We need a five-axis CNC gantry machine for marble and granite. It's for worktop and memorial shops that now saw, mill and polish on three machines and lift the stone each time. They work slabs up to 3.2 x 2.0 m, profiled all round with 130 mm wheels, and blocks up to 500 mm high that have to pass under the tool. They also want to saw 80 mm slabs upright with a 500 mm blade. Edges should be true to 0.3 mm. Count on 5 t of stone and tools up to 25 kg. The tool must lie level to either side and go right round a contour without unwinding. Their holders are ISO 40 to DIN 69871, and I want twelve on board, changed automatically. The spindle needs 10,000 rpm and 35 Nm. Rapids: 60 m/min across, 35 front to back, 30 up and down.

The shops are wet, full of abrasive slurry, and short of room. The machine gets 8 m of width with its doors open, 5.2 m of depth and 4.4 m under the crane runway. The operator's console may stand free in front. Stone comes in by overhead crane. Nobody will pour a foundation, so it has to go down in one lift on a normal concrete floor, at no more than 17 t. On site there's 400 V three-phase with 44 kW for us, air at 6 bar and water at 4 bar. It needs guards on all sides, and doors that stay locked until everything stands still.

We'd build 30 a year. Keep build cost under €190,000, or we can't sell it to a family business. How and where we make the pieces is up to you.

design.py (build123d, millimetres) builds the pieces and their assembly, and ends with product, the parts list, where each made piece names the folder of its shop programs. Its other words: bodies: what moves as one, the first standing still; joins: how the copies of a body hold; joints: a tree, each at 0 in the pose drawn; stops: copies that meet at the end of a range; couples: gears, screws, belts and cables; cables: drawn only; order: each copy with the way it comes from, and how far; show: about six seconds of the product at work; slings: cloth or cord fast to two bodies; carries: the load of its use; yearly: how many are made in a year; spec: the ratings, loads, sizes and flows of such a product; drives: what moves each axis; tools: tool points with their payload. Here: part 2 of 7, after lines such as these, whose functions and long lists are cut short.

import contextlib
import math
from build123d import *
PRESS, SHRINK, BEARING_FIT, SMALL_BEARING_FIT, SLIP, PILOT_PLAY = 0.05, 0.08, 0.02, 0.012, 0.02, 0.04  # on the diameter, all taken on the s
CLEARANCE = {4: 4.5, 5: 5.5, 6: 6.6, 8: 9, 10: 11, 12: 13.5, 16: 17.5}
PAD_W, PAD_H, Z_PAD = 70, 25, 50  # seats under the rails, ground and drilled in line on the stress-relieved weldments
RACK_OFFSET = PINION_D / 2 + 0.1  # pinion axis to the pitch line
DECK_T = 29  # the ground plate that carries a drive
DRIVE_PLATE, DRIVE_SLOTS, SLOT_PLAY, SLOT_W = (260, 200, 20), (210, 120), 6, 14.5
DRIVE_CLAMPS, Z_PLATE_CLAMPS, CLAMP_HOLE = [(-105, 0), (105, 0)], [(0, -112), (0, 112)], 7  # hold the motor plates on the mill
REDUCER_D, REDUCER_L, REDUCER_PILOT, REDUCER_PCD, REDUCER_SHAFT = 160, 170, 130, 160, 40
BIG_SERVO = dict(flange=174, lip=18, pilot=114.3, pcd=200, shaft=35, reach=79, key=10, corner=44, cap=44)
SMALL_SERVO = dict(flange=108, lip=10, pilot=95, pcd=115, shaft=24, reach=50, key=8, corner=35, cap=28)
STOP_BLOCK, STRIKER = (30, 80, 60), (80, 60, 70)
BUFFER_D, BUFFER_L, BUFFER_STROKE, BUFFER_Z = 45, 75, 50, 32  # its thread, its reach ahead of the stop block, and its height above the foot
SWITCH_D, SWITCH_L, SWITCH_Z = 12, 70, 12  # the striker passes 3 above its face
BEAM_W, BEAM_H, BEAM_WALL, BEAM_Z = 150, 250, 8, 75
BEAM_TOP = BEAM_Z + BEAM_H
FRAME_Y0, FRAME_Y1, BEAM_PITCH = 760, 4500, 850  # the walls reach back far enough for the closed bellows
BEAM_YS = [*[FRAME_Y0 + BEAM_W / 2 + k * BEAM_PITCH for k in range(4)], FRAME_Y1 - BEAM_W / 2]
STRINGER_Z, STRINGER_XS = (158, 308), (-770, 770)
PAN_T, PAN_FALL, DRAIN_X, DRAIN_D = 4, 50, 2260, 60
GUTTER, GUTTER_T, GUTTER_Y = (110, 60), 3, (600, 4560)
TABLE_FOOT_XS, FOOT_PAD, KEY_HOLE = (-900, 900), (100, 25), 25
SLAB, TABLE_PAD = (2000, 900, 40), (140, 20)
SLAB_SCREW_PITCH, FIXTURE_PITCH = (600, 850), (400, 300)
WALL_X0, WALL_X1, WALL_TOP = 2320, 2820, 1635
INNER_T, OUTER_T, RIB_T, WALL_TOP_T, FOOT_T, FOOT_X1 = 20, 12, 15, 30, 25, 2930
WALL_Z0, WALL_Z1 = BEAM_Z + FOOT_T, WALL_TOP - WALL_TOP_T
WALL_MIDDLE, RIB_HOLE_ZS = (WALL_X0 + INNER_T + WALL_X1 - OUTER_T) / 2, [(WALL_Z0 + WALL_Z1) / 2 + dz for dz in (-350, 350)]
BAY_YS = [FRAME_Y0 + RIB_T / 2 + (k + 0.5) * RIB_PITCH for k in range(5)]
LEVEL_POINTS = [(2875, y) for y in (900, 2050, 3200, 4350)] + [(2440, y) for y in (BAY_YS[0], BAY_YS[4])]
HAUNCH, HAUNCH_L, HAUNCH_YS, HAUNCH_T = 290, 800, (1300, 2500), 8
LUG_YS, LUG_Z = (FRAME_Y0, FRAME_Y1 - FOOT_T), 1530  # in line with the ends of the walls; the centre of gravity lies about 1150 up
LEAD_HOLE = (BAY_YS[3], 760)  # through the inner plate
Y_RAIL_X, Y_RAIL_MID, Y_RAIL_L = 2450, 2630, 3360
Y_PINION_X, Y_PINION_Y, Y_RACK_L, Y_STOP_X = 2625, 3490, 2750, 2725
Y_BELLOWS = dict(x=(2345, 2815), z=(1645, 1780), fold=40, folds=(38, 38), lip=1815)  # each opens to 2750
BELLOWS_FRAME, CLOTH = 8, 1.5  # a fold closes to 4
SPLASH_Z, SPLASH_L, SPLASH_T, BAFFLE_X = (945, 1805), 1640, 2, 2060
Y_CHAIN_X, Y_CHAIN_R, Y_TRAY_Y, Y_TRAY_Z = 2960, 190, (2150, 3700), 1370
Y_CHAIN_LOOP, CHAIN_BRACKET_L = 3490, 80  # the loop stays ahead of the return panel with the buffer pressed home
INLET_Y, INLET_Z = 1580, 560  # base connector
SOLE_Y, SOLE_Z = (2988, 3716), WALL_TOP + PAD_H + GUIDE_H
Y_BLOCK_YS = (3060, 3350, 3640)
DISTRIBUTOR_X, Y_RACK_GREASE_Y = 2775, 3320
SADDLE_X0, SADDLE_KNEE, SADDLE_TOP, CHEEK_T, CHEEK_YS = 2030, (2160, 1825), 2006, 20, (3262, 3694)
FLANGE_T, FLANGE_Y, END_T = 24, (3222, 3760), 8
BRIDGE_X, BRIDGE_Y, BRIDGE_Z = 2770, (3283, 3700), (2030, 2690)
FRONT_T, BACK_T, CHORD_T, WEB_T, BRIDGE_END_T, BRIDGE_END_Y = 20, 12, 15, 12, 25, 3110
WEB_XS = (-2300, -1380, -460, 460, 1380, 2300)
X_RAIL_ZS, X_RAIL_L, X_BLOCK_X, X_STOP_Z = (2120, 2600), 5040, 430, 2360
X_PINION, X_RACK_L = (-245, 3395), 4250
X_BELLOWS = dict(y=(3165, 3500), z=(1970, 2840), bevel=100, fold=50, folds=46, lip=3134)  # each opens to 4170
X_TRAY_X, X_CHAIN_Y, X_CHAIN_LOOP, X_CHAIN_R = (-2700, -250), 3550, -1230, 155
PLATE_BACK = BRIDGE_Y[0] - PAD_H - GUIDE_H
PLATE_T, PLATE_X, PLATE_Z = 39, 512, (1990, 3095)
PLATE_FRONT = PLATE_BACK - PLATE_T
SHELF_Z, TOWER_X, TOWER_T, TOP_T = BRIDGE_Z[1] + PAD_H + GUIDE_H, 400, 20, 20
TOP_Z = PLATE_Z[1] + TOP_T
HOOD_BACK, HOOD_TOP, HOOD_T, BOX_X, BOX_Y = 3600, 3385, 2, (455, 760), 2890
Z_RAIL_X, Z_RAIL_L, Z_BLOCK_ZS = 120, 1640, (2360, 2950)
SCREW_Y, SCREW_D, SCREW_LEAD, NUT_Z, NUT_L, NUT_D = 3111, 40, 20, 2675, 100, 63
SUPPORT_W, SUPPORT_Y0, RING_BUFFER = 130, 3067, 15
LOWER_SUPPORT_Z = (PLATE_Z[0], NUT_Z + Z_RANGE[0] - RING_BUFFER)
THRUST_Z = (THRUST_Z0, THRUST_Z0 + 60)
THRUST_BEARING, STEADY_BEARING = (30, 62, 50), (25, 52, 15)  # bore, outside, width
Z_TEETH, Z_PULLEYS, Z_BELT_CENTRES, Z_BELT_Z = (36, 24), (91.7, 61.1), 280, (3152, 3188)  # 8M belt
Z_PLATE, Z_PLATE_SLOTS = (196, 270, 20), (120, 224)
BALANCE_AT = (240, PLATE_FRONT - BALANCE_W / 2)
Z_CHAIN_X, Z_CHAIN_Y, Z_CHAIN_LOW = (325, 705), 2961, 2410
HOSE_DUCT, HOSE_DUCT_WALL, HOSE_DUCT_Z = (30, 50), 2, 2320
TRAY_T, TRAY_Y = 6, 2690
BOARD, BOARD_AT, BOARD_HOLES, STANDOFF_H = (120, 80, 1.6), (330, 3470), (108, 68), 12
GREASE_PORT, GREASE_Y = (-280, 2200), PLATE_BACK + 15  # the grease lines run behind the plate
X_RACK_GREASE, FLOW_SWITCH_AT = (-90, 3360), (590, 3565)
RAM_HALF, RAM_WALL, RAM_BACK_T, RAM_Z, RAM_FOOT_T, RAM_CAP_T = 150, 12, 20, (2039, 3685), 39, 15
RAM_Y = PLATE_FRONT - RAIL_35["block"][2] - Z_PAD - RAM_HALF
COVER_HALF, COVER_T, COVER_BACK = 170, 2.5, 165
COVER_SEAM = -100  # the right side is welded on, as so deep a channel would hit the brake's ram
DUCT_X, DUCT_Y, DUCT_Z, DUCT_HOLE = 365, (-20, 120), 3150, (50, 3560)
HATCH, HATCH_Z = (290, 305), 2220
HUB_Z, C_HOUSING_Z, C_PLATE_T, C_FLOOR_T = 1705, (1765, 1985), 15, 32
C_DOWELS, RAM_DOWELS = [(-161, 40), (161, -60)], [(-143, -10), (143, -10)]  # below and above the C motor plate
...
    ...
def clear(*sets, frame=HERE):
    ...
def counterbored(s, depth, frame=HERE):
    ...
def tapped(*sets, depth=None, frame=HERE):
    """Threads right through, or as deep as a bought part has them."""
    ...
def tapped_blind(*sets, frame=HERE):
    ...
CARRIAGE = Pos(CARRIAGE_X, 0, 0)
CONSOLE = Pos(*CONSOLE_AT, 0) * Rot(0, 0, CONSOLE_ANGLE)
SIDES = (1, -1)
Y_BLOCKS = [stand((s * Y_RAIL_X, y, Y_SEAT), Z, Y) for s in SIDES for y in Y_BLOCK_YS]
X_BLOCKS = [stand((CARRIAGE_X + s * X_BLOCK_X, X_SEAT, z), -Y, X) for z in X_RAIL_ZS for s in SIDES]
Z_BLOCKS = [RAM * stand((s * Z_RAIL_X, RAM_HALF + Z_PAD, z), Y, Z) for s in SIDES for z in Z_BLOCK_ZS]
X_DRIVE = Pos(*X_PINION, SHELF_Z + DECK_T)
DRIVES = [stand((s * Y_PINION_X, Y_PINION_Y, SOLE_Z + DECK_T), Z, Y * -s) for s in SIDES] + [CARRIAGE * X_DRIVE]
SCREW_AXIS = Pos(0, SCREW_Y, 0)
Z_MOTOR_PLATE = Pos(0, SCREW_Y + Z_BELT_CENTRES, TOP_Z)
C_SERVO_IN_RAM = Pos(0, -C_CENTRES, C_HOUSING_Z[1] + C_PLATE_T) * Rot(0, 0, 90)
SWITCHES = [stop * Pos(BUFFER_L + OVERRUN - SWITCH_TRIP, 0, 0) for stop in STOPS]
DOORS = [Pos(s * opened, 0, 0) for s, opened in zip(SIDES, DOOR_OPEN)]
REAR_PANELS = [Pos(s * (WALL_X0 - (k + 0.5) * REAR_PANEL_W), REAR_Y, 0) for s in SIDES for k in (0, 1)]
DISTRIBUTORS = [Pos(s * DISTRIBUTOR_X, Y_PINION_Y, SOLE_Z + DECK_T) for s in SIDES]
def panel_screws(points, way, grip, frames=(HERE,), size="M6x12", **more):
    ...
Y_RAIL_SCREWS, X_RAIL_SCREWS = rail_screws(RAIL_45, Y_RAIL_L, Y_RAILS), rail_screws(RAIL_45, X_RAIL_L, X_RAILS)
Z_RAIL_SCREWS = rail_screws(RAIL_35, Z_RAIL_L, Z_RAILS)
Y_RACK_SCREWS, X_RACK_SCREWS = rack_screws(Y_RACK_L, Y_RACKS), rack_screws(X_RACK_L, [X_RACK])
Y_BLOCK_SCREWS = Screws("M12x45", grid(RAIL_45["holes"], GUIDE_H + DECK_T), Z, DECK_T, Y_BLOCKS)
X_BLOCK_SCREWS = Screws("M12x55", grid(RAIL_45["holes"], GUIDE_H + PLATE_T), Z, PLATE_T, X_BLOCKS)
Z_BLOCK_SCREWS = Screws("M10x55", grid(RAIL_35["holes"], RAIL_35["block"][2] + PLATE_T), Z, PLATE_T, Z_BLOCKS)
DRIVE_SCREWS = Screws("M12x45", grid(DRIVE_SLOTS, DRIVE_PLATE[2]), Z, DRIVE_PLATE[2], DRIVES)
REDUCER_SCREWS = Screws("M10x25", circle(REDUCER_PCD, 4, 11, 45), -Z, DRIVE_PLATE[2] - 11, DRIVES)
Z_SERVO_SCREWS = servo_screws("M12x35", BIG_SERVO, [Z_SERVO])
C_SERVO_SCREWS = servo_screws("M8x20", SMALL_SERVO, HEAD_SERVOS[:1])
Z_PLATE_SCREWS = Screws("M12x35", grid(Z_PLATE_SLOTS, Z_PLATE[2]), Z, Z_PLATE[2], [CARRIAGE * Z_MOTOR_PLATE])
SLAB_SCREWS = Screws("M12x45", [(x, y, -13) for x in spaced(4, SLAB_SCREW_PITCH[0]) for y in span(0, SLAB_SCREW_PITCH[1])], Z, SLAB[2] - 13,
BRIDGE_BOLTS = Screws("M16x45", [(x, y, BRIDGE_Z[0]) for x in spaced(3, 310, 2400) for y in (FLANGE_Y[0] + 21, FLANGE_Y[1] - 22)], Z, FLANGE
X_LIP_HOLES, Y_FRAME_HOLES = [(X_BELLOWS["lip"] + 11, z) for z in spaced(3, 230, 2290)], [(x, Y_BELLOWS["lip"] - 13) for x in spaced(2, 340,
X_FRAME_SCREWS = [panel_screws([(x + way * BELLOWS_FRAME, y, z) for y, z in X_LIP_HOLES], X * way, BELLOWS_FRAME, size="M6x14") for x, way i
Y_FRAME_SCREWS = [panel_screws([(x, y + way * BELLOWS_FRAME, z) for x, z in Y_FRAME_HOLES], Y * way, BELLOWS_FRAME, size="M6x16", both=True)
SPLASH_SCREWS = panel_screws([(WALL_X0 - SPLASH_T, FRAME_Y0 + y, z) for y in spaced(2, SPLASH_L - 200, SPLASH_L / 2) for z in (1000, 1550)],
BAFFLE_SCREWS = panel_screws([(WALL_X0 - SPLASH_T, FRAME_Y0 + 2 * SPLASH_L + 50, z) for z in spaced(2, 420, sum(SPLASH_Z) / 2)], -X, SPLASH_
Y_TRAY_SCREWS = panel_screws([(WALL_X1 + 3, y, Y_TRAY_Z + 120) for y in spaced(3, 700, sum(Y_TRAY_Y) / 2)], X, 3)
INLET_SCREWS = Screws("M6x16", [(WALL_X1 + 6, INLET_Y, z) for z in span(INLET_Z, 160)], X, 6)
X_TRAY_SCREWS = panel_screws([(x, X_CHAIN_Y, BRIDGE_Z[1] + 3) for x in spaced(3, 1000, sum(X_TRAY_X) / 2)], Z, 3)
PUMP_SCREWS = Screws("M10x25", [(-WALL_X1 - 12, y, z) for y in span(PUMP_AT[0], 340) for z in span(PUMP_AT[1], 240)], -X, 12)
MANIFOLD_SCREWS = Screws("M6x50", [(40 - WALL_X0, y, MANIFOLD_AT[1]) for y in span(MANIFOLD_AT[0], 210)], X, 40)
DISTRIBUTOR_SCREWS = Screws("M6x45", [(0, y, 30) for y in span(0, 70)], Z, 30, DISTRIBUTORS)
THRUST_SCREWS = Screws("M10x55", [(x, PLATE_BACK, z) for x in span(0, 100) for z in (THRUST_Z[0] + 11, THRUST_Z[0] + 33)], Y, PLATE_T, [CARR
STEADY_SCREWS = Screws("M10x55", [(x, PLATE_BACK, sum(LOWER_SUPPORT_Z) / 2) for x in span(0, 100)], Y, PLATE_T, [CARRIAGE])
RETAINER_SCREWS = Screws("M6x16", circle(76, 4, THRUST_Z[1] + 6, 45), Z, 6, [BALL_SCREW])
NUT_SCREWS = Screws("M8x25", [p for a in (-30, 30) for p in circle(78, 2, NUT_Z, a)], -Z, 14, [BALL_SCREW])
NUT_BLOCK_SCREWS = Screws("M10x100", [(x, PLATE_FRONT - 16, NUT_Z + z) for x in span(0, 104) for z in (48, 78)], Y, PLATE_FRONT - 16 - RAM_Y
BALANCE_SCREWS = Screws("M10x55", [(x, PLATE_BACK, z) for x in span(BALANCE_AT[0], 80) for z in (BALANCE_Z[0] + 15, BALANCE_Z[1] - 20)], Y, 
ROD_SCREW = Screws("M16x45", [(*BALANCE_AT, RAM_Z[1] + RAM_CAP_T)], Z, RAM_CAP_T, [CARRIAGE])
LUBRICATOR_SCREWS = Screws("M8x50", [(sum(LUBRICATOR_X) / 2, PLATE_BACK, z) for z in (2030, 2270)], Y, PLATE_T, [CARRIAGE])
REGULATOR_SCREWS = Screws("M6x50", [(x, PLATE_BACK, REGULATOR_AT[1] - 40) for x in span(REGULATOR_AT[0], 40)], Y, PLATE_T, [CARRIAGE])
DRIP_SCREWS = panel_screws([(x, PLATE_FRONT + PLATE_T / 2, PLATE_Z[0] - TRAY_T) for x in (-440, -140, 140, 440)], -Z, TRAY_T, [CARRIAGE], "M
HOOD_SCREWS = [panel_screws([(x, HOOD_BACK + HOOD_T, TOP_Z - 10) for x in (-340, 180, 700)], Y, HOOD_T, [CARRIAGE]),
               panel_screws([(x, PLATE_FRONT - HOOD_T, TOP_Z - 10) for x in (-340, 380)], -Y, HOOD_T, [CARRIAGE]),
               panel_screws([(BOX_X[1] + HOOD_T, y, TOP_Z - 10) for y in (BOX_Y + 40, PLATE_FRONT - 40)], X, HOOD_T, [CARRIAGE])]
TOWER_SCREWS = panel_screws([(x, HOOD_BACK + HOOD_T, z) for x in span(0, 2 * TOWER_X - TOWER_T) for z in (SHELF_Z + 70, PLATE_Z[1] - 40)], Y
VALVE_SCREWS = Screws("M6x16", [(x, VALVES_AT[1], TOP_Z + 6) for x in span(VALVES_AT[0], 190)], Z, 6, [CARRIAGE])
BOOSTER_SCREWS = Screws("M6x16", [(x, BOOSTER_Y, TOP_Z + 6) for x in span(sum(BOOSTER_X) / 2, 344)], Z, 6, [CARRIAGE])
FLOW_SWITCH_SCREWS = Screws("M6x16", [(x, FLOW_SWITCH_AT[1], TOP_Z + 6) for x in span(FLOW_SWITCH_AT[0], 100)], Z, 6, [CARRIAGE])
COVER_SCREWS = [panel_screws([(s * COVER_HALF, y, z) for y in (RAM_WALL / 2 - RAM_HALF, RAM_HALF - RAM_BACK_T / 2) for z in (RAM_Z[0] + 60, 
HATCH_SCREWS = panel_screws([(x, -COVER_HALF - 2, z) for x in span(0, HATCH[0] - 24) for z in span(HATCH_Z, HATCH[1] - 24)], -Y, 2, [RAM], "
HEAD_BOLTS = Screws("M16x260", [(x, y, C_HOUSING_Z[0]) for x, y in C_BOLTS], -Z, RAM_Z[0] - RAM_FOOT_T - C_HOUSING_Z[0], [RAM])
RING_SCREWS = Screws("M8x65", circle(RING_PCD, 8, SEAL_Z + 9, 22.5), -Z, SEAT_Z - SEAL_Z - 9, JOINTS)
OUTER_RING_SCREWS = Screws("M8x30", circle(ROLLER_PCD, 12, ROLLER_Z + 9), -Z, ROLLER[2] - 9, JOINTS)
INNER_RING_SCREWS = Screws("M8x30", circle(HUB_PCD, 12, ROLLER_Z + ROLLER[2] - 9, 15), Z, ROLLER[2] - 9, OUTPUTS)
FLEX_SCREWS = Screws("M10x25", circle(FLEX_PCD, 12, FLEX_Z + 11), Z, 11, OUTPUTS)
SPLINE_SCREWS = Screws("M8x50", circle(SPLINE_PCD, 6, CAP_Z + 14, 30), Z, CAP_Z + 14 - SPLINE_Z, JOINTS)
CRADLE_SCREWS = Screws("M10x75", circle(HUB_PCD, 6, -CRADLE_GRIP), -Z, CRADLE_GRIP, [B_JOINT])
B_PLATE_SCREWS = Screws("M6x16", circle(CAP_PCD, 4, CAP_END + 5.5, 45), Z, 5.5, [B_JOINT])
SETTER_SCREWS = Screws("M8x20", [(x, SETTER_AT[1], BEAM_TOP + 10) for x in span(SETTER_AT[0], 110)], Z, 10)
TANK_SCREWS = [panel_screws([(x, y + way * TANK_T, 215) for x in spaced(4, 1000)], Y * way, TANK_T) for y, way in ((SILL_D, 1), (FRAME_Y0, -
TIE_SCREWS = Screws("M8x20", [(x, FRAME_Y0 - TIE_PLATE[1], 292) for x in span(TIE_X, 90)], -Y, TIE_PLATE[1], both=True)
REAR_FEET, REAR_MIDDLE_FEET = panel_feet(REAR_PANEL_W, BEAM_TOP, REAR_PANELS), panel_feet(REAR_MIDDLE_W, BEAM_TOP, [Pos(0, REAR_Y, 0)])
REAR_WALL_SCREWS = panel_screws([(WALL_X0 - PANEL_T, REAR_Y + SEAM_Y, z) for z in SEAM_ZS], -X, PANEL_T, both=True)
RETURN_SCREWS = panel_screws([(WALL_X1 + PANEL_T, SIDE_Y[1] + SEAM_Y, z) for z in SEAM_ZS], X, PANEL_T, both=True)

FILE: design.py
CORNER_GUARD_SEAM = panel_screws([(CORNER_GUARD_X + 35, SIDE_Y[1], z) for z in spaced(3, 900, sum(SIDE_Z) / 2)], -Y, 2 * PANEL_T, both=True, nut="Nut")
CORNER_GUARD_SCREWS = panel_screws([(WALL_MIDDLE, FRAME_Y1 + PANEL_T, z) for z in span(sum(SIDE_Z) / 2, 760)], Y, PANEL_T, both=True)
SUPPLY_BOX_SCREWS = panel_screws([(-HALF_WIDTH + PANEL_T, SUPPLY_BOX_AT[0], z) for z in span(SUPPLY_BOX_AT[1], 150)], X, PANEL_T)
GUIDE_SCREWS = Screws("M6x45", [(x, POST_Y, GUARD_TOP + 32) for x in span(sum(GUIDE_X) / 2, 60)], Z, 32 + PANEL_T, both=True, washer=True)
INTERLOCK_SCREWS = Screws("M6x45", [(x, POST_Y, GUARD_TOP + 32) for x in span(INTERLOCK_X, 120)], Z, 32 + PANEL_T, both=True)
SLIDER_SCREWS = [Screws("M6x12", [(s * (x + dx), TRACK_Y, DOOR_BAR_Z + DOOR_BAR_WALL) for x in SLIDER_XS for dx in span(0, 80)], Z, DOOR_BAR_WALL, [door]) for s, door in zip(SIDES, DOORS)]
HANDLE_SCREWS = [panel_screws([(HANDLE_AT[0], PANEL_T, z) for z in span(HANDLE_AT[1], 36)], Y, PANEL_T, DOORS[:1]),
                 panel_screws([(-HANDLE_AT[0] + 25, PANEL_T, z) for z in span(HANDLE_AT[1], 160)], Y, PANEL_T, DOORS[1:])]

CONSOLE_SIDE_L = (CONSOLE_D - 2 * CONSOLE_RIM) / 2
CONSOLE_SIDES = [CONSOLE * Pos(0, y, 0) for y in span(CONSOLE_D / 2, CONSOLE_SIDE_L)]
IN_SHEET = dict(nut="Clinch nut", sheet=CONSOLE_T)
SIDE_GRIP, SIDE_SCREW_Y = CONSOLE_T + GASKET_T, CONSOLE_SIDE_L / 2 - 2 - SIDE_EDGE
CONSOLE_SIDE_SCREWS = panel_screws([(SIDE_X, y, z) for y in spaced(3, CONSOLE_SIDE_L / 2 - 40) for z in (CONSOLE_Z[0] + 18, CONSOLE_Z[1] - 18)], X, SIDE_GRIP, CONSOLE_SIDES, "M5x12", **IN_SHEET)
CONSOLE_POST_SCREWS = panel_screws([(SIDE_X, y, z) for y in (-SIDE_SCREW_Y, SIDE_SCREW_Y) for z in spaced(3, 400, sum(CONSOLE_Z) / 2)], X, SIDE_GRIP, CONSOLE_SIDES, "M5x12")
MOUNT_SCREWS = panel_screws([(MOUNT_X + MOUNT_T, y, z) for y in (MOUNT_Y[0] + 30, MOUNT_Y[1] - 30) for z in (MOUNT_Z[0] + 25, MOUNT_Z[1] - 25)], X, MOUNT_T, [CONSOLE], "M8x16")
UNIT_SCREWS = {name: Screws("M5x8", [(MOUNT_X + MOUNT_T + 3, y, z) for y, middle in places for z in span(middle, size[1] - 16)], X, 3, [CONSOLE]) for name, (size, places) in UNITS.items()}
PANEL_SCREWS = panel_screws([(x, -6, z) for x in span(0, 330) for z in (PANEL_Z[0] + 10, PANEL_Z[1] - 10)], -Y, 6, [CONSOLE], "M5x12", **IN_SHEET)
SHELF_SCREWS = panel_screws([(x, -CONSOLE_T, SHELF_TOP - 30) for x in spaced(3, 150)], -Y, CONSOLE_T, [CONSOLE], "M5x8", **IN_SHEET)
FLAP_SCREWS = Screws("M5x10", [(x, -CONSOLE_T, FLAP_Z[1] - 25) for x in span(0, 260)], -Y, CONSOLE_T, [CONSOLE], head="Thumb screw", **IN_SHEET)
ISOLATOR_SCREWS = panel_screws([(x, -6, ISOLATOR_AT[1] + 38) for x in span(ISOLATOR_AT[0], 74)], -Y, 6, [CONSOLE], "M5x12", **IN_SHEET)
VENT_SCREWS = panel_screws([(x, CONSOLE_D + 6, z) for middle in (FAN_Z, OUTLET_Z) for x, z in zip(span(0, 230), span(middle, 230))], Y, 6, [CONSOLE], "M5x12", **IN_SHEET)
SHELL_EARTH, SIDE_EARTH = (100, 1050, CONSOLE_Z[0]), (SIDE_X, 0, 300)
EARTH_STUDS = [CONSOLE * Pos(SHELL_EARTH), *[side * stand(SIDE_EARTH, -X) for side in CONSOLE_SIDES]]
FRAME_EARTH = stand((WALL_X1, INLET_Y - 120, INLET_Z), X)
EARTH_SCREW = Screws("M6x20", [(0, 0, 10)], Z, 10, [FRAME_EARTH], head="Set screw")


# ======== Base and table ========

def cross_beam(*screws, feet=()):
    """feet: where levelling screws stand under it; a long key turns them from above, before the slabs are laid."""
    with BuildPart() as beam:
        tube(across_x(-WALL_X0), span(0, BEAM_W), (BEAM_Z, BEAM_TOP), BEAM_WALL, 2 * WALL_X0)
        for pattern, frame in screws:
            tapped(pattern, frame=frame)
        for x in feet:
            rods([(x, 0, BEAM_Z)], Z, KEY_HOLE, BEAM_H, CUT)
    return beam.part


def make_front_beam():
    front = Pos(0, -BEAM_YS[0], 0)
    return cross_beam((TANK_SCREWS[1], front), *[(TIE_SCREWS, front * Pos(x, 0, 0)) for x in (0, -2 * TIE_X)], feet=TABLE_FOOT_XS)


def make_cross_beam():
    return cross_beam((SETTER_SCREWS, Pos(0, -BEAM_YS[3], 0)), feet=TABLE_FOOT_XS)


def make_rear_beam():
    back = Pos(0, -BEAM_YS[4], 0)
    return cross_beam(*[(REAR_FEET, back * f) for f in REAR_PANELS], (REAR_MIDDLE_FEET, back * Pos(0, REAR_Y, 0)))


def make_stringer():
    with BuildPart() as stringer:
        tube(facing(BEAM_W / 2), span(0, BEAM_W), STRINGER_Z, BEAM_WALL, BEAM_PITCH - BEAM_W)
    return stringer.part


def make_foot_pad():
    with BuildPart() as pad:
        block(span(0, FOOT_PAD[0]), span(0, FOOT_PAD[0]), (BEAM_Z - FOOT_PAD[1], BEAM_Z))
        disc(24, (BEAM_Z - FOOT_PAD[1], BEAM_Z), CUT)  # M24 levelling screw
    return pad.part


def drain_pan(bay):
    """A shallow roof between two beams: the slurry runs out to the walls, where the pan lies open and can be hosed."""
    low, length = WALL_Z0 + PAN_T, BEAM_YS[bay + 1] - BEAM_YS[bay] - BEAM_W
    with BuildPart() as pan:
        extrude(strip(across_y(BEAM_W / 2), [(WALL_X0, low), (0, low + PAN_FALL), (-WALL_X0, low)], PAN_T), length, Y)
        for side in SIDES:
            rods([(side * DRAIN_X, (BEAM_W + length) / 2, BEAM_Z)], Vector(side * PAN_FALL, 0, WALL_X0).normalized(), DRAIN_D, PAN_FALL, CUT)
    return pan.part


def make_drain_pan():
    return drain_pan(0)


def make_rear_pan():
    return drain_pan(3)


GUTTER_X, GUTTER_Z = span(DRAIN_X, GUTTER[0]), (BEAM_Z - GUTTER[1], BEAM_Z)


def make_gutter():  # hangs under the beams, and ends over the floor drain behind the machine
    (x0, x1), (z0, z1) = GUTTER_X, GUTTER_Z
    with BuildPart() as gutter:
        extrude(strip(across_y(GUTTER_Y[0]), [(x0, z1), (x0, z0), (x1, z0), (x1, z1)], GUTTER_T), GUTTER_Y[1] - GUTTER_Y[0], Y)
    return gutter.part


def make_gutter_end():
    with BuildPart() as end:
        block(GUTTER_X, (GUTTER_Y[0] - GUTTER_T, GUTTER_Y[0]), GUTTER_Z)
    return end.part


def make_table_pad():
    with BuildPart() as pad:
        block(span(0, 2 * SLAB[0]), span(0, TABLE_PAD[0]), (0, TABLE_PAD[1]))
        xs = [x for middle in span(0, SLAB[0]) for x in spaced(4, SLAB_SCREW_PITCH[0], middle)]
        rods([(x, y, 0) for x in xs for y in spaced(3, SLAB[1] - SLAB_SCREW_PITCH[1])], Z, SLAB_SCREWS.d, TABLE_PAD[1], CUT)
        rods([(x, 0, 0) for x in TABLE_FOOT_XS], Z, KEY_HOLE, TABLE_PAD[1], CUT)
    return pad.part


def make_table_slab():
    with BuildPart() as slab:
        block(span(0, SLAB[0]), span(0, SLAB[1]), (-SLAB[2], 0))
        counterbored(SLAB_SCREWS, 13)
        rods([(x, y, 0) for x in spaced(5, FIXTURE_PITCH[0]) for y in spaced(3, FIXTURE_PITCH[1])], -Z, 12, SLAB[2], CUT)  # M12 fixture holes
    return slab.part


# ======== Walls ========

def make_wall_inner_plate():
    with BuildPart() as plate:
        block((WALL_X0, WALL_X0 + INNER_T), (FRAME_Y0, FRAME_Y1), (WALL_Z0, WALL_Z1))
        tapped(SPLASH_SCREWS, BAFFLE_SCREWS, REAR_WALL_SCREWS)
        tapped(SPLASH_SCREWS, frame=Pos(0, SPLASH_L, 0))
        tapped(MANIFOLD_SCREWS, frame=Pos(2 * WALL_X0 + INNER_T, 0, 0))
        rods([(WALL_X0, *LEAD_HOLE)], X, 30, INNER_T, CUT)
    return plate.part


def make_wall_outer_plate():
    with BuildPart() as plate:
        with BuildSketch(across_x(WALL_X1 - OUTER_T)):
            patch((FRAME_Y0, FRAME_Y1), (WALL_Z0, WALL_Z1))
            for y in BAY_YS:
                patch(span(y, 260), (300, 1000), 100, CUT)  # hand holes
        extrude(amount=OUTER_T)
        tapped(Y_TRAY_SCREWS, INLET_SCREWS, RETURN_SCREWS)
        tapped(EARTH_SCREW, frame=FRAME_EARTH)
        tapped(PUMP_SCREWS, frame=Pos(2 * WALL_X1 - OUTER_T, 0, 0))
    return plate.part


def make_wall_foot():
    with BuildPart() as plate:
        block((WALL_X0, FOOT_X1), (FRAME_Y0, FRAME_Y1), (BEAM_Z, WALL_Z0))
        rods([(x, y, BEAM_Z) for x, y in LEVEL_POINTS], Z, 24, FOOT_T, CUT)  # M24 levelling screws
    return plate.part


def make_wall_top():
    with BuildPart() as plate:
        block((WALL_X0, WALL_X1), (FRAME_Y0 + RIB_T, FRAME_Y1 - RIB_T), (WALL_Z1, WALL_TOP))
        rods([switch.position for switch in SWITCHES[:2]], -Z, SWITCH_D, WALL_TOP_T, CUT)  # M12 x 1
    return plate.part


def make_wall_rib():
    x = (WALL_X0 + INNER_T, WALL_X1 - OUTER_T)
    with BuildPart() as rib:
        with BuildSketch(across_y(FRAME_Y0 + RIB_T)):
            patch(x, (WALL_Z0, WALL_Z1))
            for z in RIB_HOLE_ZS:
                patch(span(WALL_MIDDLE, 200), span(z, 420), 90, CUT)
        extrude(amount=RIB_T)
    return rib.part


def make_wall_end():
    with BuildPart() as end:
        block((WALL_X0 + INNER_T, WALL_X1 - OUTER_T), (FRAME_Y0, FRAME_Y0 + RIB_T), (WALL_Z0, Y_BELLOWS["lip"]))
        tapped(Y_FRAME_SCREWS[0])
        tapped(CORNER_GUARD_SCREWS, frame=Pos(0, FRAME_Y0 + RIB_T - FRAME_Y1, 0))
    return end.part


def make_haunch_gusset():
    with BuildPart() as gusset:
        extrude(outline(across_y(0), [(WALL_X0, BEAM_TOP), (WALL_X0, BEAM_TOP + HAUNCH), (WALL_X0 - HAUNCH, BEAM_TOP)]), HAUNCH_T, Y)
    return gusset.part


def make_haunch_plate():
    slope = Plane((WALL_X0 - HAUNCH, 0, BEAM_TOP), X + Z, Z - X)
    with BuildPart() as plate:
        with BuildSketch(slope):
            patch((4, HAUNCH * math.sqrt(2) - 4), (0, HAUNCH_L))
        extrude(amount=HAUNCH_T)
    return plate.part


def make_lifting_lug():
    with BuildPart() as lug:
        low, high = LUG_Z - 240, LUG_Z + 70
        extrude(outline(across_y(0), [(WALL_X1, low), (WALL_X1, high), (WALL_X1 + 120, high, 50), (WALL_X1 + 120, low, 50)]), FOOT_T, Y)
        rods([(WALL_X1 + 62, 0, LUG_Z)], Y, 50, FOOT_T, CUT)
    return lug.part


def rail_pad(length, width, height, screws):
    with BuildPart() as pad:
        block(span(0, length), span(0, width), (-height, 0))
        tapped(screws, depth=height) if height == PAD_H else tapped_blind(screws)
    return pad.part


def make_y_rail_pad():
    return rail_pad(Y_RAIL_L, PAD_W, PAD_H, Y_RAIL_SCREWS)


def make_x_rail_pad():
    return rail_pad(X_RAIL_L, PAD_W, PAD_H, X_RAIL_SCREWS)


def make_z_rail_pad():
    return rail_pad(Z_RAIL_L, Z_PAD, Z_PAD, Z_RAIL_SCREWS)


def rack_pad(length, screws):
    with BuildPart() as pad:
        block(span(0, length), (-43, -3), (-PAD_H, 0))
        tapped(screws)
    return pad.part


def make_y_rack_pad():
    return rack_pad(Y_RACK_L, Y_RACK_SCREWS)


def make_x_rack_pad():
    return rack_pad(X_RACK_L, X_RACK_SCREWS)


def make_stop_block():
    with BuildPart() as stop:
        block((-STOP_BLOCK[0], 0), span(0, STOP_BLOCK[1]), (0, STOP_BLOCK[2]))
        rods([(0, 0, BUFFER_Z)], -X, BUFFER_D, STOP_BLOCK[0], CUT)  # M45 x 1.5
    return stop.part


def make_striker():
    with BuildPart() as striker:
        block(span(0, STRIKER[0]), span(0, STRIKER[1]), (0, STRIKER[2]))
    return striker.part


def make_splash_panel():
    x = WALL_X0 - SPLASH_T
    with BuildPart() as panel:
        extrude(strip(across_y(FRAME_Y0 + 2), [(x + 20, SPLASH_Z[1]), (x, SPLASH_Z[1]), (x, SPLASH_Z[0])], SPLASH_T), SPLASH_L - 4, Y)
        clear(SPLASH_SCREWS)
    return panel.part


def make_baffle():
    x, y = WALL_X0, FRAME_Y0 + 2 * SPLASH_L
    with BuildPart() as baffle:
        extrude(strip(level(SPLASH_Z[0]), [(BAFFLE_X, y + 30), (BAFFLE_X, y), (x, y), (x, y + 90)], SPLASH_T), SPLASH_Z[1] - SPLASH_Z[0], Z)
        clear(BAFFLE_SCREWS)
    return baffle.part


def make_y_chain_tray():
    lip = Y_CHAIN_X + 80
    with BuildPart() as channel:
        section = [(WALL_X1, Y_TRAY_Z + 150), (WALL_X1, Y_TRAY_Z), (lip, Y_TRAY_Z), (lip, Y_TRAY_Z + 60)]
        extrude(strip(across_y(Y_TRAY_Y[0]), section, 3), Y_TRAY_Y[1] - Y_TRAY_Y[0], Y)
        clear(Y_TRAY_SCREWS)
    return channel.part


# ======== Saddles ========

SADDLE_GREASE = [*[(Y_RAIL_X, y) for y in Y_BLOCK_YS], (round(Y_PINION_X - RACK_OFFSET), Y_RACK_GREASE_Y)]  # over the three blocks and the rack


def make_saddle_sole():
    with BuildPart() as sole:
        block(Y_BELLOWS["x"], SOLE_Y, (SOLE_Z, SOLE_Z + DECK_T))
        rods([(Y_PINION_X, Y_PINION_Y, SOLE_Z)], Z, 100, DECK_T, CUT)
        for frame in Y_BLOCKS[:3]:
            clear(Y_BLOCK_SCREWS, frame=frame)
        tapped(DRIVE_SCREWS, frame=DRIVES[0])
        tapped(DISTRIBUTOR_SCREWS, frame=DISTRIBUTORS[0])
        rods([(x, y, SOLE_Z) for x, y in SADDLE_GREASE], Z, CLEARANCE[6], DECK_T, CUT)
    return sole.part


def make_saddle_end():
    (x0, x1), z0, z1 = Y_BELLOWS["x"], Y_BELLOWS["z"][0], Y_BELLOWS["lip"]
    with BuildPart() as end:
        with BuildSketch(across_y(SOLE_Y[0])):
            patch((x0, x1), (z0, z1))
            patch((x0 + 28, x1 - 28), (z0 - 20, SOLE_Z), 8, CUT)
        extrude(amount=END_T)
        tapped(Y_FRAME_SCREWS[1])
    return end.part


def make_saddle_cheek():
    foot, top, x0 = SOLE_Z + DECK_T, SADDLE_TOP - FLANGE_T, Y_BELLOWS["x"][0] + 10
    with BuildPart() as cheek:
        edge = [(x0, foot), (BRIDGE_X, foot), (BRIDGE_X, top), (SADDLE_X0, top), SADDLE_KNEE, (x0, SADDLE_KNEE[1], 15)]
        extrude(outline(across_y(0), edge), CHEEK_T, Y)
    return cheek.part


def flange(z, opening):
    with BuildPart() as plate:
        block((SADDLE_X0, BRIDGE_X), FLANGE_Y, (z - FLANGE_T, z))
        window(level(z), *opening, -FLANGE_T, 15)
        clear(BRIDGE_BOLTS) if z > SADDLE_TOP else tapped(BRIDGE_BOLTS)
    return plate.part


MOTOR_WELL = (span(Y_PINION_X - 10, 250), span(Y_PINION_Y, 300))


def make_saddle_top():
    return flange(SADDLE_TOP, ((2375, 2745), (CHEEK_YS[0] + 32, CHEEK_YS[1] - 1)))


def make_chain_bracket():
    with BuildPart() as bracket:
        block((Y_BELLOWS["x"][1], Y_CHAIN_X + 70), (SOLE_Y[0], SOLE_Y[0] + CHAIN_BRACKET_L), (SOLE_Z + DECK_T - 12, SOLE_Z + DECK_T))
        for x in span(Y_CHAIN_X, 100):
            window(level(SOLE_Z), span(x, 14), span(SOLE_Y[0] + CHAIN_BRACKET_L / 2, 50), DECK_T, 6)  # for the chain's straps
    return bracket.part


def make_drive_plate():
    with BuildPart() as plate:
        with BuildSketch():
            RectangleRounded(*DRIVE_PLATE[:2], 12)
            Circle(REDUCER_PILOT / 2, mode=CUT)
            with GridLocations(*DRIVE_SLOTS, 2, 2):
                SlotCenterToCenter(SLOT_PLAY, SLOT_W, rotation=90, mode=CUT)  # the plate slides to set the mesh
        extrude(amount=DRIVE_PLATE[2])
        rods(DRIVE_CLAMPS, Z, CLAMP_HOLE, DRIVE_PLATE[2], CUT)
        counterbored(REDUCER_SCREWS, 11)
    return plate.part


# ======== Bridge: a ribbed box ========

BRIDGE_ROOM = ((BRIDGE_Y[0] + FRONT_T, BRIDGE_Y[1] - BACK_T), (BRIDGE_Z[0] + CHORD_T, BRIDGE_Z[1] - CHORD_T))


def make_bridge_foot():
    return flange(BRIDGE_Z[0], MOTOR_WELL)


def make_bridge_front():
    with BuildPart() as plate:
        block((-BRIDGE_X, BRIDGE_X), (BRIDGE_Y[0], BRIDGE_ROOM[0][0]), BRIDGE_Z)
        rods([switch.position for switch in SWITCHES[4:]], Y, SWITCH_D, FRONT_T, CUT)  # M12 x 1
    return plate.part


def make_bridge_back():
    with BuildPart() as plate:
        with BuildSketch(across_y(BRIDGE_Y[1])):
            patch((-BRIDGE_X, BRIDGE_X), BRIDGE_Z)
            for x in [*spaced(5, WEB_XS[1] - WEB_XS[0]), *span(0, 5080)]:
                patch(span(x, 300), span(sum(BRIDGE_Z) / 2, 340), 80, CUT)  # hand holes
        extrude(amount=BACK_T)
    return plate.part


def make_bridge_bottom():
    with BuildPart() as plate:
        with BuildSketch(level(BRIDGE_Z[0])):
            patch((-BRIDGE_X, BRIDGE_X), BRIDGE_ROOM[0])
            for side in SIDES:
                patch([side * x for x in MOTOR_WELL[0]], MOTOR_WELL[1], 15, CUT)
        extrude(amount=CHORD_T)
    return plate.part


def make_bridge_top():
    with BuildPart() as plate:
        block((-BRIDGE_X, BRIDGE_X), BRIDGE_ROOM[0], (BRIDGE_ROOM[1][1], BRIDGE_Z[1]))
        window(level(BRIDGE_Z[1]), (X_TRAY_X[1] + 20, X_TRAY_X[1] + 320), span(X_CHAIN_Y, 110), -CHORD_T, 30)  # cables rise into the chain
        tapped(X_TRAY_SCREWS)
    return plate.part


def make_bridge_web():
    with BuildPart() as web:
        with BuildSketch(across_x(-WEB_T / 2)):
            patch(*BRIDGE_ROOM)
            patch(span(sum(BRIDGE_ROOM[0]) / 2, 230), span(sum(BRIDGE_Z) / 2, 400), 70, CUT)
        extrude(amount=WEB_T)
    return web.part


def make_bridge_end():
    with BuildPart() as end:
        block((BRIDGE_X, BRIDGE_X + BRIDGE_END_T), (BRIDGE_END_Y, BRIDGE_Y[1]), (X_BELLOWS["z"][0], BRIDGE_Z[1]))
        tapped(X_FRAME_SCREWS[3])
    return end.part


def make_x_chain_tray():
    (y0, y1), z = span(X_CHAIN_Y, 120), BRIDGE_Z[1]
    with BuildPart() as channel:
        extrude(strip(across_x(X_TRAY_X[0]), [(y0, z + 65), (y0, z), (y1, z), (y1, z + 65)], 3), X_TRAY_X[1] - X_TRAY_X[0], X)
        clear(X_TRAY_SCREWS)
    return channel.part



IN_CARRIAGE = CARRIAGE.inverse()


def make_carriage_plate():
    shoulder = X_BELLOWS["z"][1]
    half = [(PLATE_X, PLATE_Z[0]), (PLATE_X, shoulder), (TOWER_X, shoulder, 20), (TOWER_X, PLATE_Z[1])]
    with BuildPart() as plate:
        extrude(outline(across_y(PLATE_BACK), half + [(-p[0], *p[1:]) for p in half[::-1]]), PLATE_T, -Y)
        for frame in X_BLOCKS:
            clear(X_BLOCK_SCREWS, frame=IN_CARRIAGE * frame)
        for frame in Z_BLOCKS:
            clear(Z_BLOCK_SCREWS, frame=IN_CARRIAGE * frame)
        clear(THRUST_SCREWS, STEADY_SCREWS, BALANCE_SCREWS, LUBRICATOR_SCREWS, REGULATOR_SCREWS)
        tapped_blind(DRIP_SCREWS)
        rods([(GREASE_PORT[0], PLATE_FRONT, GREASE_PORT[1])], Y, 22, PLATE_T, CUT)  # grease lines
        rods([(s * Z_RAIL_X, PLATE_FRONT, z) for s in SIDES for z in Z_BLOCK_ZS], Y, CLEARANCE[6], PLATE_T, CUT)
    return plate.part


def make_carriage_shelf():
    with BuildPart() as shelf:
        block((-PLATE_X, PLATE_X), (PLATE_BACK, HOOD_BACK), (SHELF_Z, SHELF_Z + DECK_T))
        rods([(*X_PINION, SHELF_Z)], Z, 100, DECK_T, CUT)
        rods([(x, y, SHELF_Z) for x, y in (X_RACK_GREASE, *[(s * Z_RAIL_X, GREASE_Y) for s in SIDES])], Z, 9, DECK_T, CUT)  # grease lines
        rods([(GREASE_PORT[0], GREASE_Y, SHELF_Z)], Z, 18, DECK_T, CUT)
        tapped(DRIVE_SCREWS, frame=X_DRIVE)
    return shelf.part


def make_carriage_side():
    with BuildPart() as side:
        block((TOWER_X - TOWER_T, TOWER_X), (PLATE_BACK, HOOD_BACK), (SHELF_Z + DECK_T, PLATE_Z[1]))
        tapped_blind(TOWER_SCREWS)
    return side.part

def make_carriage_deck():
    edge = [(-TOWER_X, PLATE_FRONT), (BOX_X[0], PLATE_FRONT), (BOX_X[0], BOX_Y), (BOX_X[1], BOX_Y), (BOX_X[1], HOOD_BACK), (-TOWER_X, HOOD_BACK)]
    with BuildPart() as deck:
        extrude(outline(level(PLATE_Z[1]), edge), TOP_T, Z)
        window(level(TOP_Z), span(X_PINION[0], DRIVE_PLATE[0] + 6), span(X_PINION[1], DRIVE_PLATE[1] + 10), -TOP_T, 12)
        window(level(TOP_Z), span(0, 180), span(SCREW_Y + Z_BELT_CENTRES, 188), -TOP_T, 8)
        window(level(TOP_Z), span(Z_CHAIN_X[1] - 10, 90), span(Z_CHAIN_Y + 10, 120), -TOP_T, 15)
        rods([(200, 3300, PLATE_Z[1])], Z, 50, TOP_T, CUT)  # lead of the Z servo
        rods(grid(BOARD_HOLES, PLATE_Z[1], BOARD_AT), Z, 4, TOP_T, CUT)  # M4 standoffs
        tapped(Z_PLATE_SCREWS, frame=Z_MOTOR_PLATE)
        rods([(GREASE_PORT[0], GREASE_Y, PLATE_Z[1])], Z, 22, TOP_T, CUT)  # grease lines
        tapped(VALVE_SCREWS, BOOSTER_SCREWS, FLOW_SWITCH_SCREWS)
        tapped_blind(*HOOD_SCREWS)
    return deck.part


def x_bellows_edge(front, inside_y, inside_z):
    """An L that covers the front and top of the beam."""
    (y0, y1), (z0, z1), bevel = X_BELLOWS["y"], X_BELLOWS["z"], X_BELLOWS["bevel"]
    lip = [(front, z0 + 20), (front, z1 - bevel - 20), (y0, z1 - bevel)]
    return [*lip, (y0 + bevel, z1), (y1, z1), (y1, inside_z), (inside_y, inside_z, 15), (inside_y, z0 + 20)]


def make_carriage_cheek():
    with BuildPart() as cheek:
        extrude(outline(across_x(PLATE_X), x_bellows_edge(BRIDGE_END_Y, PLATE_BACK + 14, SHELF_Z)), END_T, X)
        tapped(X_FRAME_SCREWS[2], frame=IN_CARRIAGE)
    return cheek.part


def make_hose_duct():
    with BuildPart() as duct:
        tube(level(HOSE_DUCT_Z), (-PLATE_X, HOSE_DUCT[0] - PLATE_X), (PLATE_FRONT - HOSE_DUCT[1], PLATE_FRONT), HOSE_DUCT_WALL, X_BELLOWS["z"][1] - HOSE_DUCT_Z)
    return duct.part


def x_bellows_section(inset):
    (y0, y1), (z0, z1), bevel = X_BELLOWS["y"], X_BELLOWS["z"], X_BELLOWS["bevel"]
    return [(y0 + inset, z0 + 20), (y0 + inset, z1 - bevel - 0.4 * inset), (y0 + bevel + 0.4 * inset, z1 - inset), (y1, z1 - inset)]


def y_bellows_section(inset):
    (x0, x1), (z0, z1) = Y_BELLOWS["x"], Y_BELLOWS["z"]
    return [(x0 + inset, z0), (x0 + inset, z1 - inset), (x1 - inset, z1 - inset), (x1 - inset, z0)]


def make_x_bellows_frame():
    inset = X_BELLOWS["fold"]
    with BuildPart() as frame:
        extrude(outline(across_x(0), x_bellows_edge(X_BELLOWS["lip"], X_BELLOWS["y"][0] + inset, X_BELLOWS["z"][1] - inset)), BELLOWS_FRAME, X)
        rods([(0, y, z) for y, z in X_LIP_HOLES], X, CLEARANCE[6], BELLOWS_FRAME, CUT)
    return frame.part


def make_y_bellows_frame():
    with BuildPart() as frame:
        extrude(outline(across_y(0), y_bellows_section(0) + y_bellows_section(Y_BELLOWS["fold"])[::-1]), BELLOWS_FRAME, Y)
        block(Y_BELLOWS["x"], (0, BELLOWS_FRAME), (Y_BELLOWS["z"][1], Y_BELLOWS["lip"]))
        rods([(x, 0, z) for x, z in Y_FRAME_HOLES], Y, CLEARANCE[6], BELLOWS_FRAME, CUT)
    return frame.part


def make_tower_cover():
    with BuildPart() as cover:
        block((-TOWER_X, TOWER_X), (HOOD_BACK, HOOD_BACK + HOOD_T), (SHELF_Z + 10, PLATE_Z[1] - 2))
        for x in spaced(7, 80):
            window(facing(HOOD_BACK), span(x, 16), (SHELF_Z + 90, PLATE_Z[1] - 70), HOOD_T, 7)  # motor air
        clear(TOWER_SCREWS)
    return cover.part


def make_drip_tray():
    half = [(480, PLATE_BACK), (480, PLATE_FRONT - 120, 40), (260, TRAY_Y, 40)]
    with BuildPart() as plate:
        extrude(outline(level(PLATE_Z[0]), half + [(-p[0], *p[1:]) for p in half[::-1]]), TRAY_T, -Z)
        window(level(PLATE_Z[0]), span(0, 2 * COVER_HALF + 16), (RAM_Y - COVER_HALF - 12, PLATE_FRONT - 10), -TRAY_T, 10)
        clear(DRIP_SCREWS)
    return plate.part


def make_hood():
    front, back = PLATE_FRONT - HOOD_T, HOOD_BACK + HOOD_T
    with BuildPart() as hood:
        extrude(strip(across_x(-TOWER_X), [(back, PLATE_Z[1]), (back, HOOD_TOP), (front, HOOD_TOP), (front, PLATE_Z[1])], HOOD_T), TOWER_X + BOX_X[1], X)
        window(across_y(PLATE_FRONT), span(0, SUPPORT_W + 20), (PLATE_Z[1] - 20, Z_BELT_Z[1] + 14), HOOD_T, 8)  # the belt passes
        window(across_y(PLATE_FRONT), (BOX_X[0] - 4, BOX_X[1] + 20), (PLATE_Z[1] - 20, HOOD_TOP - 25), HOOD_T, 8)  # open to the service box
        clear(*HOOD_SCREWS[:2])
    return hood.part


def hood_end(plane, u, *screws, chain_at=None):
    with BuildPart() as end:
        extrude(outline(plane, [(u[0], PLATE_Z[1]), (u[1], PLATE_Z[1]), (u[1], HOOD_TOP, 2 * HOOD_T), (u[0], HOOD_TOP, 2 * HOOD_T)]), HOOD_T, plane.z_dir)
        if chain_at:
            window(plane, span(chain_at[0], 84), (PLATE_Z[1] - 20, chain_at[1] + 38), HOOD_T, 10)  # open below, so the hood lifts off the lines
        clear(*screws)
    return end.part


def make_hood_left_end():
    return hood_end(across_x(-TOWER_X - HOOD_T), (PLATE_FRONT - HOOD_T, HOOD_BACK + HOOD_T), chain_at=(X_CHAIN_Y, TOP_Z + 65))


def make_hood_right_end():
    return hood_end(across_x(BOX_X[1]), (BOX_Y, HOOD_BACK + HOOD_T), HOOD_SCREWS[2])


def make_service_box():
    left = BOX_X[0] - HOOD_T
    with BuildPart() as box:
        extrude(strip(across_y(BOX_Y), [(BOX_X[1], HOOD_TOP), (left, HOOD_TOP), (left, PLATE_Z[1])], HOOD_T), PLATE_FRONT - HOOD_T - BOX_Y, Y)
    return box.part


def make_service_box_front():
    return hood_end(across_y(BOX_Y), (BOX_X[0] - HOOD_T, BOX_X[1] + HOOD_T))


def make_valve_board():
    with BuildPart() as board:
        with BuildSketch():
            Rectangle(*BOARD[:2])
            with GridLocations(*BOARD_HOLES, 2, 2):
                Circle(4.3 / 2, mode=CUT)
        extrude(amount=BOARD[2])
    return board.part


# ======== Z drive

def make_z_motor_plate():
    with BuildPart() as plate:
        with BuildSketch():
            RectangleRounded(*Z_PLATE[:2], 12)
            Circle(BIG_SERVO["pilot"] / 2, mode=CUT)
            with GridLocations(*Z_PLATE_SLOTS, 2, 2):
                SlotCenterToCenter(SLOT_PLAY, SLOT_W, rotation=90, mode=CUT)  # the plate slides to tension the belt
        extrude(amount=Z_PLATE[2])
        rods(Z_PLATE_CLAMPS, Z, CLAMP_HOLE, Z_PLATE[2], CUT)
        tapped(Z_SERVO_SCREWS, frame=Rot(180, 0, 0))
    return plate.part


def support(z, y=(SUPPORT_Y0, PLATE_FRONT)):
    block(span(0, SUPPORT_W), (y[0] - SCREW_Y, y[1] - SCREW_Y), z)


def make_thrust_block():
    with BuildPart() as housing:
        support(THRUST_Z)
        disc(THRUST_BEARING[1] - 10, THRUST_Z, CUT)
        disc(THRUST_BEARING[1], (THRUST_Z[1] - THRUST_BEARING[2], THRUST_Z[1]), CUT)
        tapped_blind(RETAINER_SCREWS)
        tapped_blind(THRUST_SCREWS, frame=SCREW_AXIS.inverse())
    return housing.part


def make_retainer():
    with BuildPart() as retainer:
        disc(2 * (SCREW_Y - SUPPORT_Y0), (THRUST_Z[1], THRUST_Z[1] + RETAINER_SCREWS.grip))
        disc(THRUST_BEARING[1] - 10, (THRUST_Z[1], THRUST_Z[1] + RETAINER_SCREWS.grip), CUT)
        clear(RETAINER_SCREWS)
    return retainer.part


def make_steady_block():
    with BuildPart() as housing:
        support(LOWER_SUPPORT_Z)
        disc(STEADY_BEARING[1] - SMALL_BEARING_FIT, LOWER_SUPPORT_Z, CUT)  # N7
        tapped_blind(STEADY_SCREWS, frame=SCREW_AXIS.inverse())
    return housing.part


def make_nut_block():
    z = (NUT_Z + NUT_SCREWS.grip, NUT_Z + NUT_L - 6)
    with BuildPart() as housing:
        support(z, (RAM_Y + RAM_HALF, PLATE_FRONT - 6))
        disc(NUT_D, z, CUT)
        tapped_blind(NUT_SCREWS)
        counterbored(NUT_BLOCK_SCREWS, 10, SCREW_AXIS.inverse())
    return housing.part


# ======== Ram: a box of four plates ========

RAM_WIDE, NUT_GREASE_Z = COVER_HALF - COVER_T, NUT_Z + NUT_SCREWS.grip / 2


def make_ram_front():
    with BuildPart() as plate:
        block((-RAM_WIDE, RAM_WIDE), (-RAM_HALF, RAM_WALL - RAM_HALF), RAM_Z)
        window(facing(-RAM_HALF), span(0, HATCH[0] - 90), span(HATCH_Z, HATCH[1] - 70), RAM_WALL, 40)
        tapped_blind(*COVER_SCREWS)
    return plate.part


def make_ram_back():
    with BuildPart() as plate:
        block((-RAM_WIDE, RAM_WIDE), (RAM_HALF - RAM_BACK_T, RAM_HALF), RAM_Z)
        tapped(NUT_BLOCK_SCREWS, frame=Pos(0, -RAM_Y, 0))
        rods([(0, RAM_HALF, NUT_GREASE_Z)], -Y, CLEARANCE[6], RAM_BACK_T, CUT)  # grease line to the ball nut
        tapped_blind(*COVER_SCREWS)
    return plate.part


def duct_hole():
    rods([(RAM_HALF - RAM_WALL, *DUCT_HOLE)], X, 90, 40, CUT)


def make_ram_side():
    with BuildPart() as plate:
        block((RAM_HALF - RAM_WALL, RAM_HALF), (RAM_WALL - RAM_HALF, RAM_HALF - RAM_BACK_T), RAM_Z)
        duct_hole()
    return plate.part


def head_flange(z, thickness, inset=0):
    with BuildSketch(level(z)) as section:
        patch(span(0, 2 * (COVER_HALF - inset)), (inset - COVER_HALF, RAM_HALF), 25)
    extrude(section.sketch, thickness)


def dowel_holes(points, z, way):
    blind_holes([(x, y, z) for x, y in points], way, 8, 16)


def make_ram_foot():
    with BuildPart() as foot:
        head_flange(RAM_Z[0] - RAM_FOOT_T, RAM_FOOT_T, COVER_T + 1)
        window(level(RAM_Z[0]), span(0, 240), (-142, 100), -RAM_FOOT_T, 40)
        tapped(HEAD_BOLTS)
        dowel_holes(RAM_DOWELS, RAM_Z[0] - RAM_FOOT_T, Z)
    return foot.part


def make_ram_cap():
    back = BALANCE_AT[1] - RAM_Y + 35
    edge = [(-COVER_HALF, -COVER_HALF, 5), (COVER_HALF, -COVER_HALF, 5), (COVER_HALF, DUCT_Y[0], 8), (DUCT_X, DUCT_Y[0], 5),
            (DUCT_X, DUCT_Y[1], 20), (BALANCE_AT[0] + 40, back, 20), (COVER_HALF + 10, back, 20), (COVER_HALF + 10, RAM_HALF, 8), (-COVER_HALF, RAM_HALF)]
    with BuildPart() as cap:
        extrude(outline(level(RAM_Z[1]), edge), RAM_CAP_T, Z)
        clear(ROD_SCREW, frame=Pos(0, -RAM_Y, 0))
    return cap.part


def make_ram_cover():
    foot = RAM_Z[0] - RAM_FOOT_T
    with BuildPart() as cover:
        section = [(-COVER_HALF, COVER_BACK), (-COVER_HALF, -COVER_HALF), (COVER_HALF, -COVER_HALF), (COVER_HALF, COVER_SEAM)]
        extrude(strip(level(foot), section, COVER_T), RAM_Z[1] - foot, Z)
        window(facing(-COVER_HALF), span(0, HATCH[0] - 60), span(HATCH_Z, HATCH[1] - 60), COVER_T, 20)
        clear(*COVER_SCREWS, HATCH_SCREWS)
    return cover.part


def make_ram_cover_side():
    with BuildPart() as side:
        block((RAM_WIDE, COVER_HALF), (COVER_SEAM, COVER_BACK), (RAM_Z[0] - RAM_FOOT_T, RAM_Z[1]))
        duct_hole()
        clear(COVER_SCREWS[0])
    return side.part


def make_ram_hatch():
    """Gives way to the plug of the C servo."""
    with BuildPart() as hatch:
        with BuildSketch(across_y(-COVER_HALF)):
            patch(span(0, HATCH[0]), span(HATCH_Z, HATCH[1]), 6)
        extrude(amount=HATCH_SCREWS.grip)
        clear(HATCH_SCREWS)
    return hatch.part


def make_chain_duct():
    with BuildPart() as duct:
        section = [(COVER_HALF, DUCT_Y[1]), (COVER_HALF, DUCT_Y[0]), (DUCT_X, DUCT_Y[0]), (DUCT_X, DUCT_Y[1])]
        extrude(strip(level(DUCT_Z), section, COVER_T), RAM_Z[1] - DUCT_Z, Z)
        duct_hole()
    return duct.part


def c_housing_room(stock=0):
    """The hollow of the tub and the cored bore through its floor."""
    z0, z1 = C_HOUSING_Z
    with BuildPart() as room:
        with BuildSketch(level(z0 + C_FLOOR_T)):
            patch(span(0, 296), (-148, 128), 76)
        extrude(amount=z1 - z0, taper=-1.5)
        fillet(room.edges().group_by(Axis.Z)[0], 6)
        with Locations((0, 0, z0 - stock)):
            Cone(HOUSING_PILOT / 2 - stock - 1.5, HOUSING_PILOT / 2 - stock - 0.2, C_FLOOR_T + stock + 1, align=ON_BASE)
    return room.part


def c_housing_casting(stock=0):
    """A tub that draws from its top rim; stock: left on the machined faces and the bore."""
    z0, z1 = C_HOUSING_Z
    with BuildPart() as tub:
        with BuildSketch(level(z1)):
            patch(span(0, 2 * COVER_HALF), (-COVER_HALF, RAM_HALF), 25)
        extrude(amount=z0 - z1 - stock, taper=1)
        if stock:
            extrude(tub.faces().sort_by(Axis.Z)[-1], stock)
        add(c_housing_room(stock), mode=CUT)
    return tub.part


def make_c_housing():
    with BuildPart() as housing:
        add(c_housing_casting())
        disc(HOUSING_PILOT, (C_HOUSING_Z[0], C_HOUSING_Z[0] + C_FLOOR_T), CUT)
        tapped_blind(RING_SCREWS, frame=Pos(0, 0, HUB_Z))
        clear(HEAD_BOLTS)
        dowel_holes(C_DOWELS, C_HOUSING_Z[1], -Z)
        rods([(*C_AIR_HOLE, C_HOUSING_Z[0])], Z, 11, C_FLOOR_T + 8, CUT)  # brake hose
    return housing.part


def make_c_motor_plate():
    z = C_HOUSING_Z[1]
    with BuildPart() as plate:
        head_flange(z, C_PLATE_T)
        disc(HUB_BORE + 6, (z, z + C_PLATE_T), CUT)
        rods([(0, -C_CENTRES, z)], Z, SMALL_SERVO["pilot"], C_PLATE_T, CUT)
        rods([(x, y, z) for x, y in C_DOWELS + RAM_DOWELS], Z, 8, C_PLATE_T, CUT)
        rods([(C_AIR_HOLE[0] - 8, C_AIR_HOLE[1] + 8, z)], Z, 18, C_PLATE_T, CUT)
        clear(HEAD_BOLTS)
        tapped(C_SERVO_SCREWS, frame=C_SERVO_IN_RAM)
    return plate.part


# ======== Rotary cartridge

ROLLER_TOP = ROLLER_Z + ROLLER[2]
HUB_DOWEL = circle(HUB_PCD, 1, 0, HUB_DOWEL_ANGLE)


def make_joint_housing():
    with BuildPart() as housing:
        turned((ROLLER[1], HOUSING_Z, 1), (RING_D, HOUSING_Z, 1), (RING_D, SEAT_Z, 0.5), (HOUSING_PILOT - HOUSING_PLAY, SEAT_Z), (HOUSING_PILOT - HOUSING_PLAY, 88, 1),
               (200, 96), (200, CAP_Z + 4, 1), (SPLINE_D, CAP_Z + 4, 1), (SPLINE_D, SPLINE_Z), (132, SPLINE_Z), (132, 86), (162, 86), (162, ROLLER_TOP), (ROLLER[1], ROLLER_TOP))
        clear(RING_SCREWS)
        tapped_blind(OUTER_RING_SCREWS, SPLINE_SCREWS)
    return housing.part


def make_seal_ring():
    with BuildPart() as ring:
        turned((SEAL[1], SEAL_Z, 1), (RING_D, SEAL_Z, 1), (RING_D, CLAMP_Z, 0.5), (HUB_D + 6, CLAMP_Z), (HUB_D + 6, SEAL_Z + SEAL[2]), (SEAL[1], SEAL_Z + SEAL[2]))
        counterbored(RING_SCREWS, 9)
    return ring.part


def hub_blank():
    pilot, spigot, cup_pilot, top = HUB_PILOT - PILOT_PLAY, ROLLER[0] - SLIP, FLEX_PILOT - SLIP, FLEX_Z + FLEX_PILOT_L - 0.5
    with BuildPart() as blank:
        turned((HUB_BORE + 0.05, -6, 1), (pilot, -6, 1), (pilot, 0), (HUB_D, 0, 1), (HUB_D, ROLLER_Z, 1), (spigot, ROLLER_Z), (spigot, FLEX_Z, 1),
               (cup_pilot, FLEX_Z), (cup_pilot, top, 0.5), (HUB_BORE + 0.05, top, 0.5))
    return blank.part


def make_hub():
    with BuildPart() as hub:
        add(hub_blank())
        tapped_blind(CRADLE_SCREWS, INNER_RING_SCREWS, FLEX_SCREWS)
        blind_holes(HUB_DOWEL, Z, 8, 12)
    return hub.part


def make_joint_cap():
    seat, width = THIN_BEARING[1] - SMALL_BEARING_FIT, THIN_BEARING[2]
    with BuildPart() as cap:
        turned((seat, CAP_Z, 0.5), (SPLINE_D - PILOT_PLAY, CAP_Z, 1), (SPLINE_D - PILOT_PLAY, CAP_Z + 14, 0.5), (122, CAP_Z + 14), (122, CAP_END, 1), (seat, CAP_END, 0.5),
               (seat, CAP_END - width), (seat - 6, CAP_END - width), (seat - 6, CAP_Z + 4 + width), (seat, CAP_Z + 4 + width))
        clear(SPLINE_SCREWS)
        tapped_blind(B_PLATE_SCREWS)
    return cap.part


INPUT_KEYS = [(SPLINE_Z + 2, SPLINE_Z + 18), (WHEEL_Z[0], WHEEL_Z[0] + 20)]
CLIP_GROOVES = [(SPLINE_Z - CLIP_GROOVE, SPLINE_Z), (WHEEL_Z[1], WHEEL_Z[1] + CLIP_GROOVE)]


def groove(outside, root, z):
    return [(outside, z[0]), (root, z[0]), (root, z[1]), (outside, z[1])]


def key_slot(z):
    with BuildSketch(across_x(INPUT_SEAT / 2 - 3.5)) as slot:
        with Locations((0, sum(z) / 2)):
            SlotOverall(16, INPUT_KEY, rotation=90)
    return slot.sketch


def make_input_shaft():
    seat, journal = INPUT_SEAT + PRESS, THIN_BEARING[0] + BEARING_FIT
    with BuildPart() as shaft:
        turned((INPUT_BORE, INPUT_Z[0], 0.5), (seat, INPUT_Z[0], 0.5), *groove(seat, CLIP[0], CLIP_GROOVES[0]), (seat, CAP_Z - 2), (76, CAP_Z - 2), (76, CAP_Z + 4), (journal, CAP_Z + 4),
               (journal, CAP_END, 0.5), (seat, CAP_END), *groove(seat, CLIP[0], CLIP_GROOVES[1]), (seat, INPUT_Z[1], 0.5), (INPUT_BORE, INPUT_Z[1], 0.5))
        for z in INPUT_KEYS:
            extrude(key_slot(z), 6, mode=CUT)
    return shaft.part
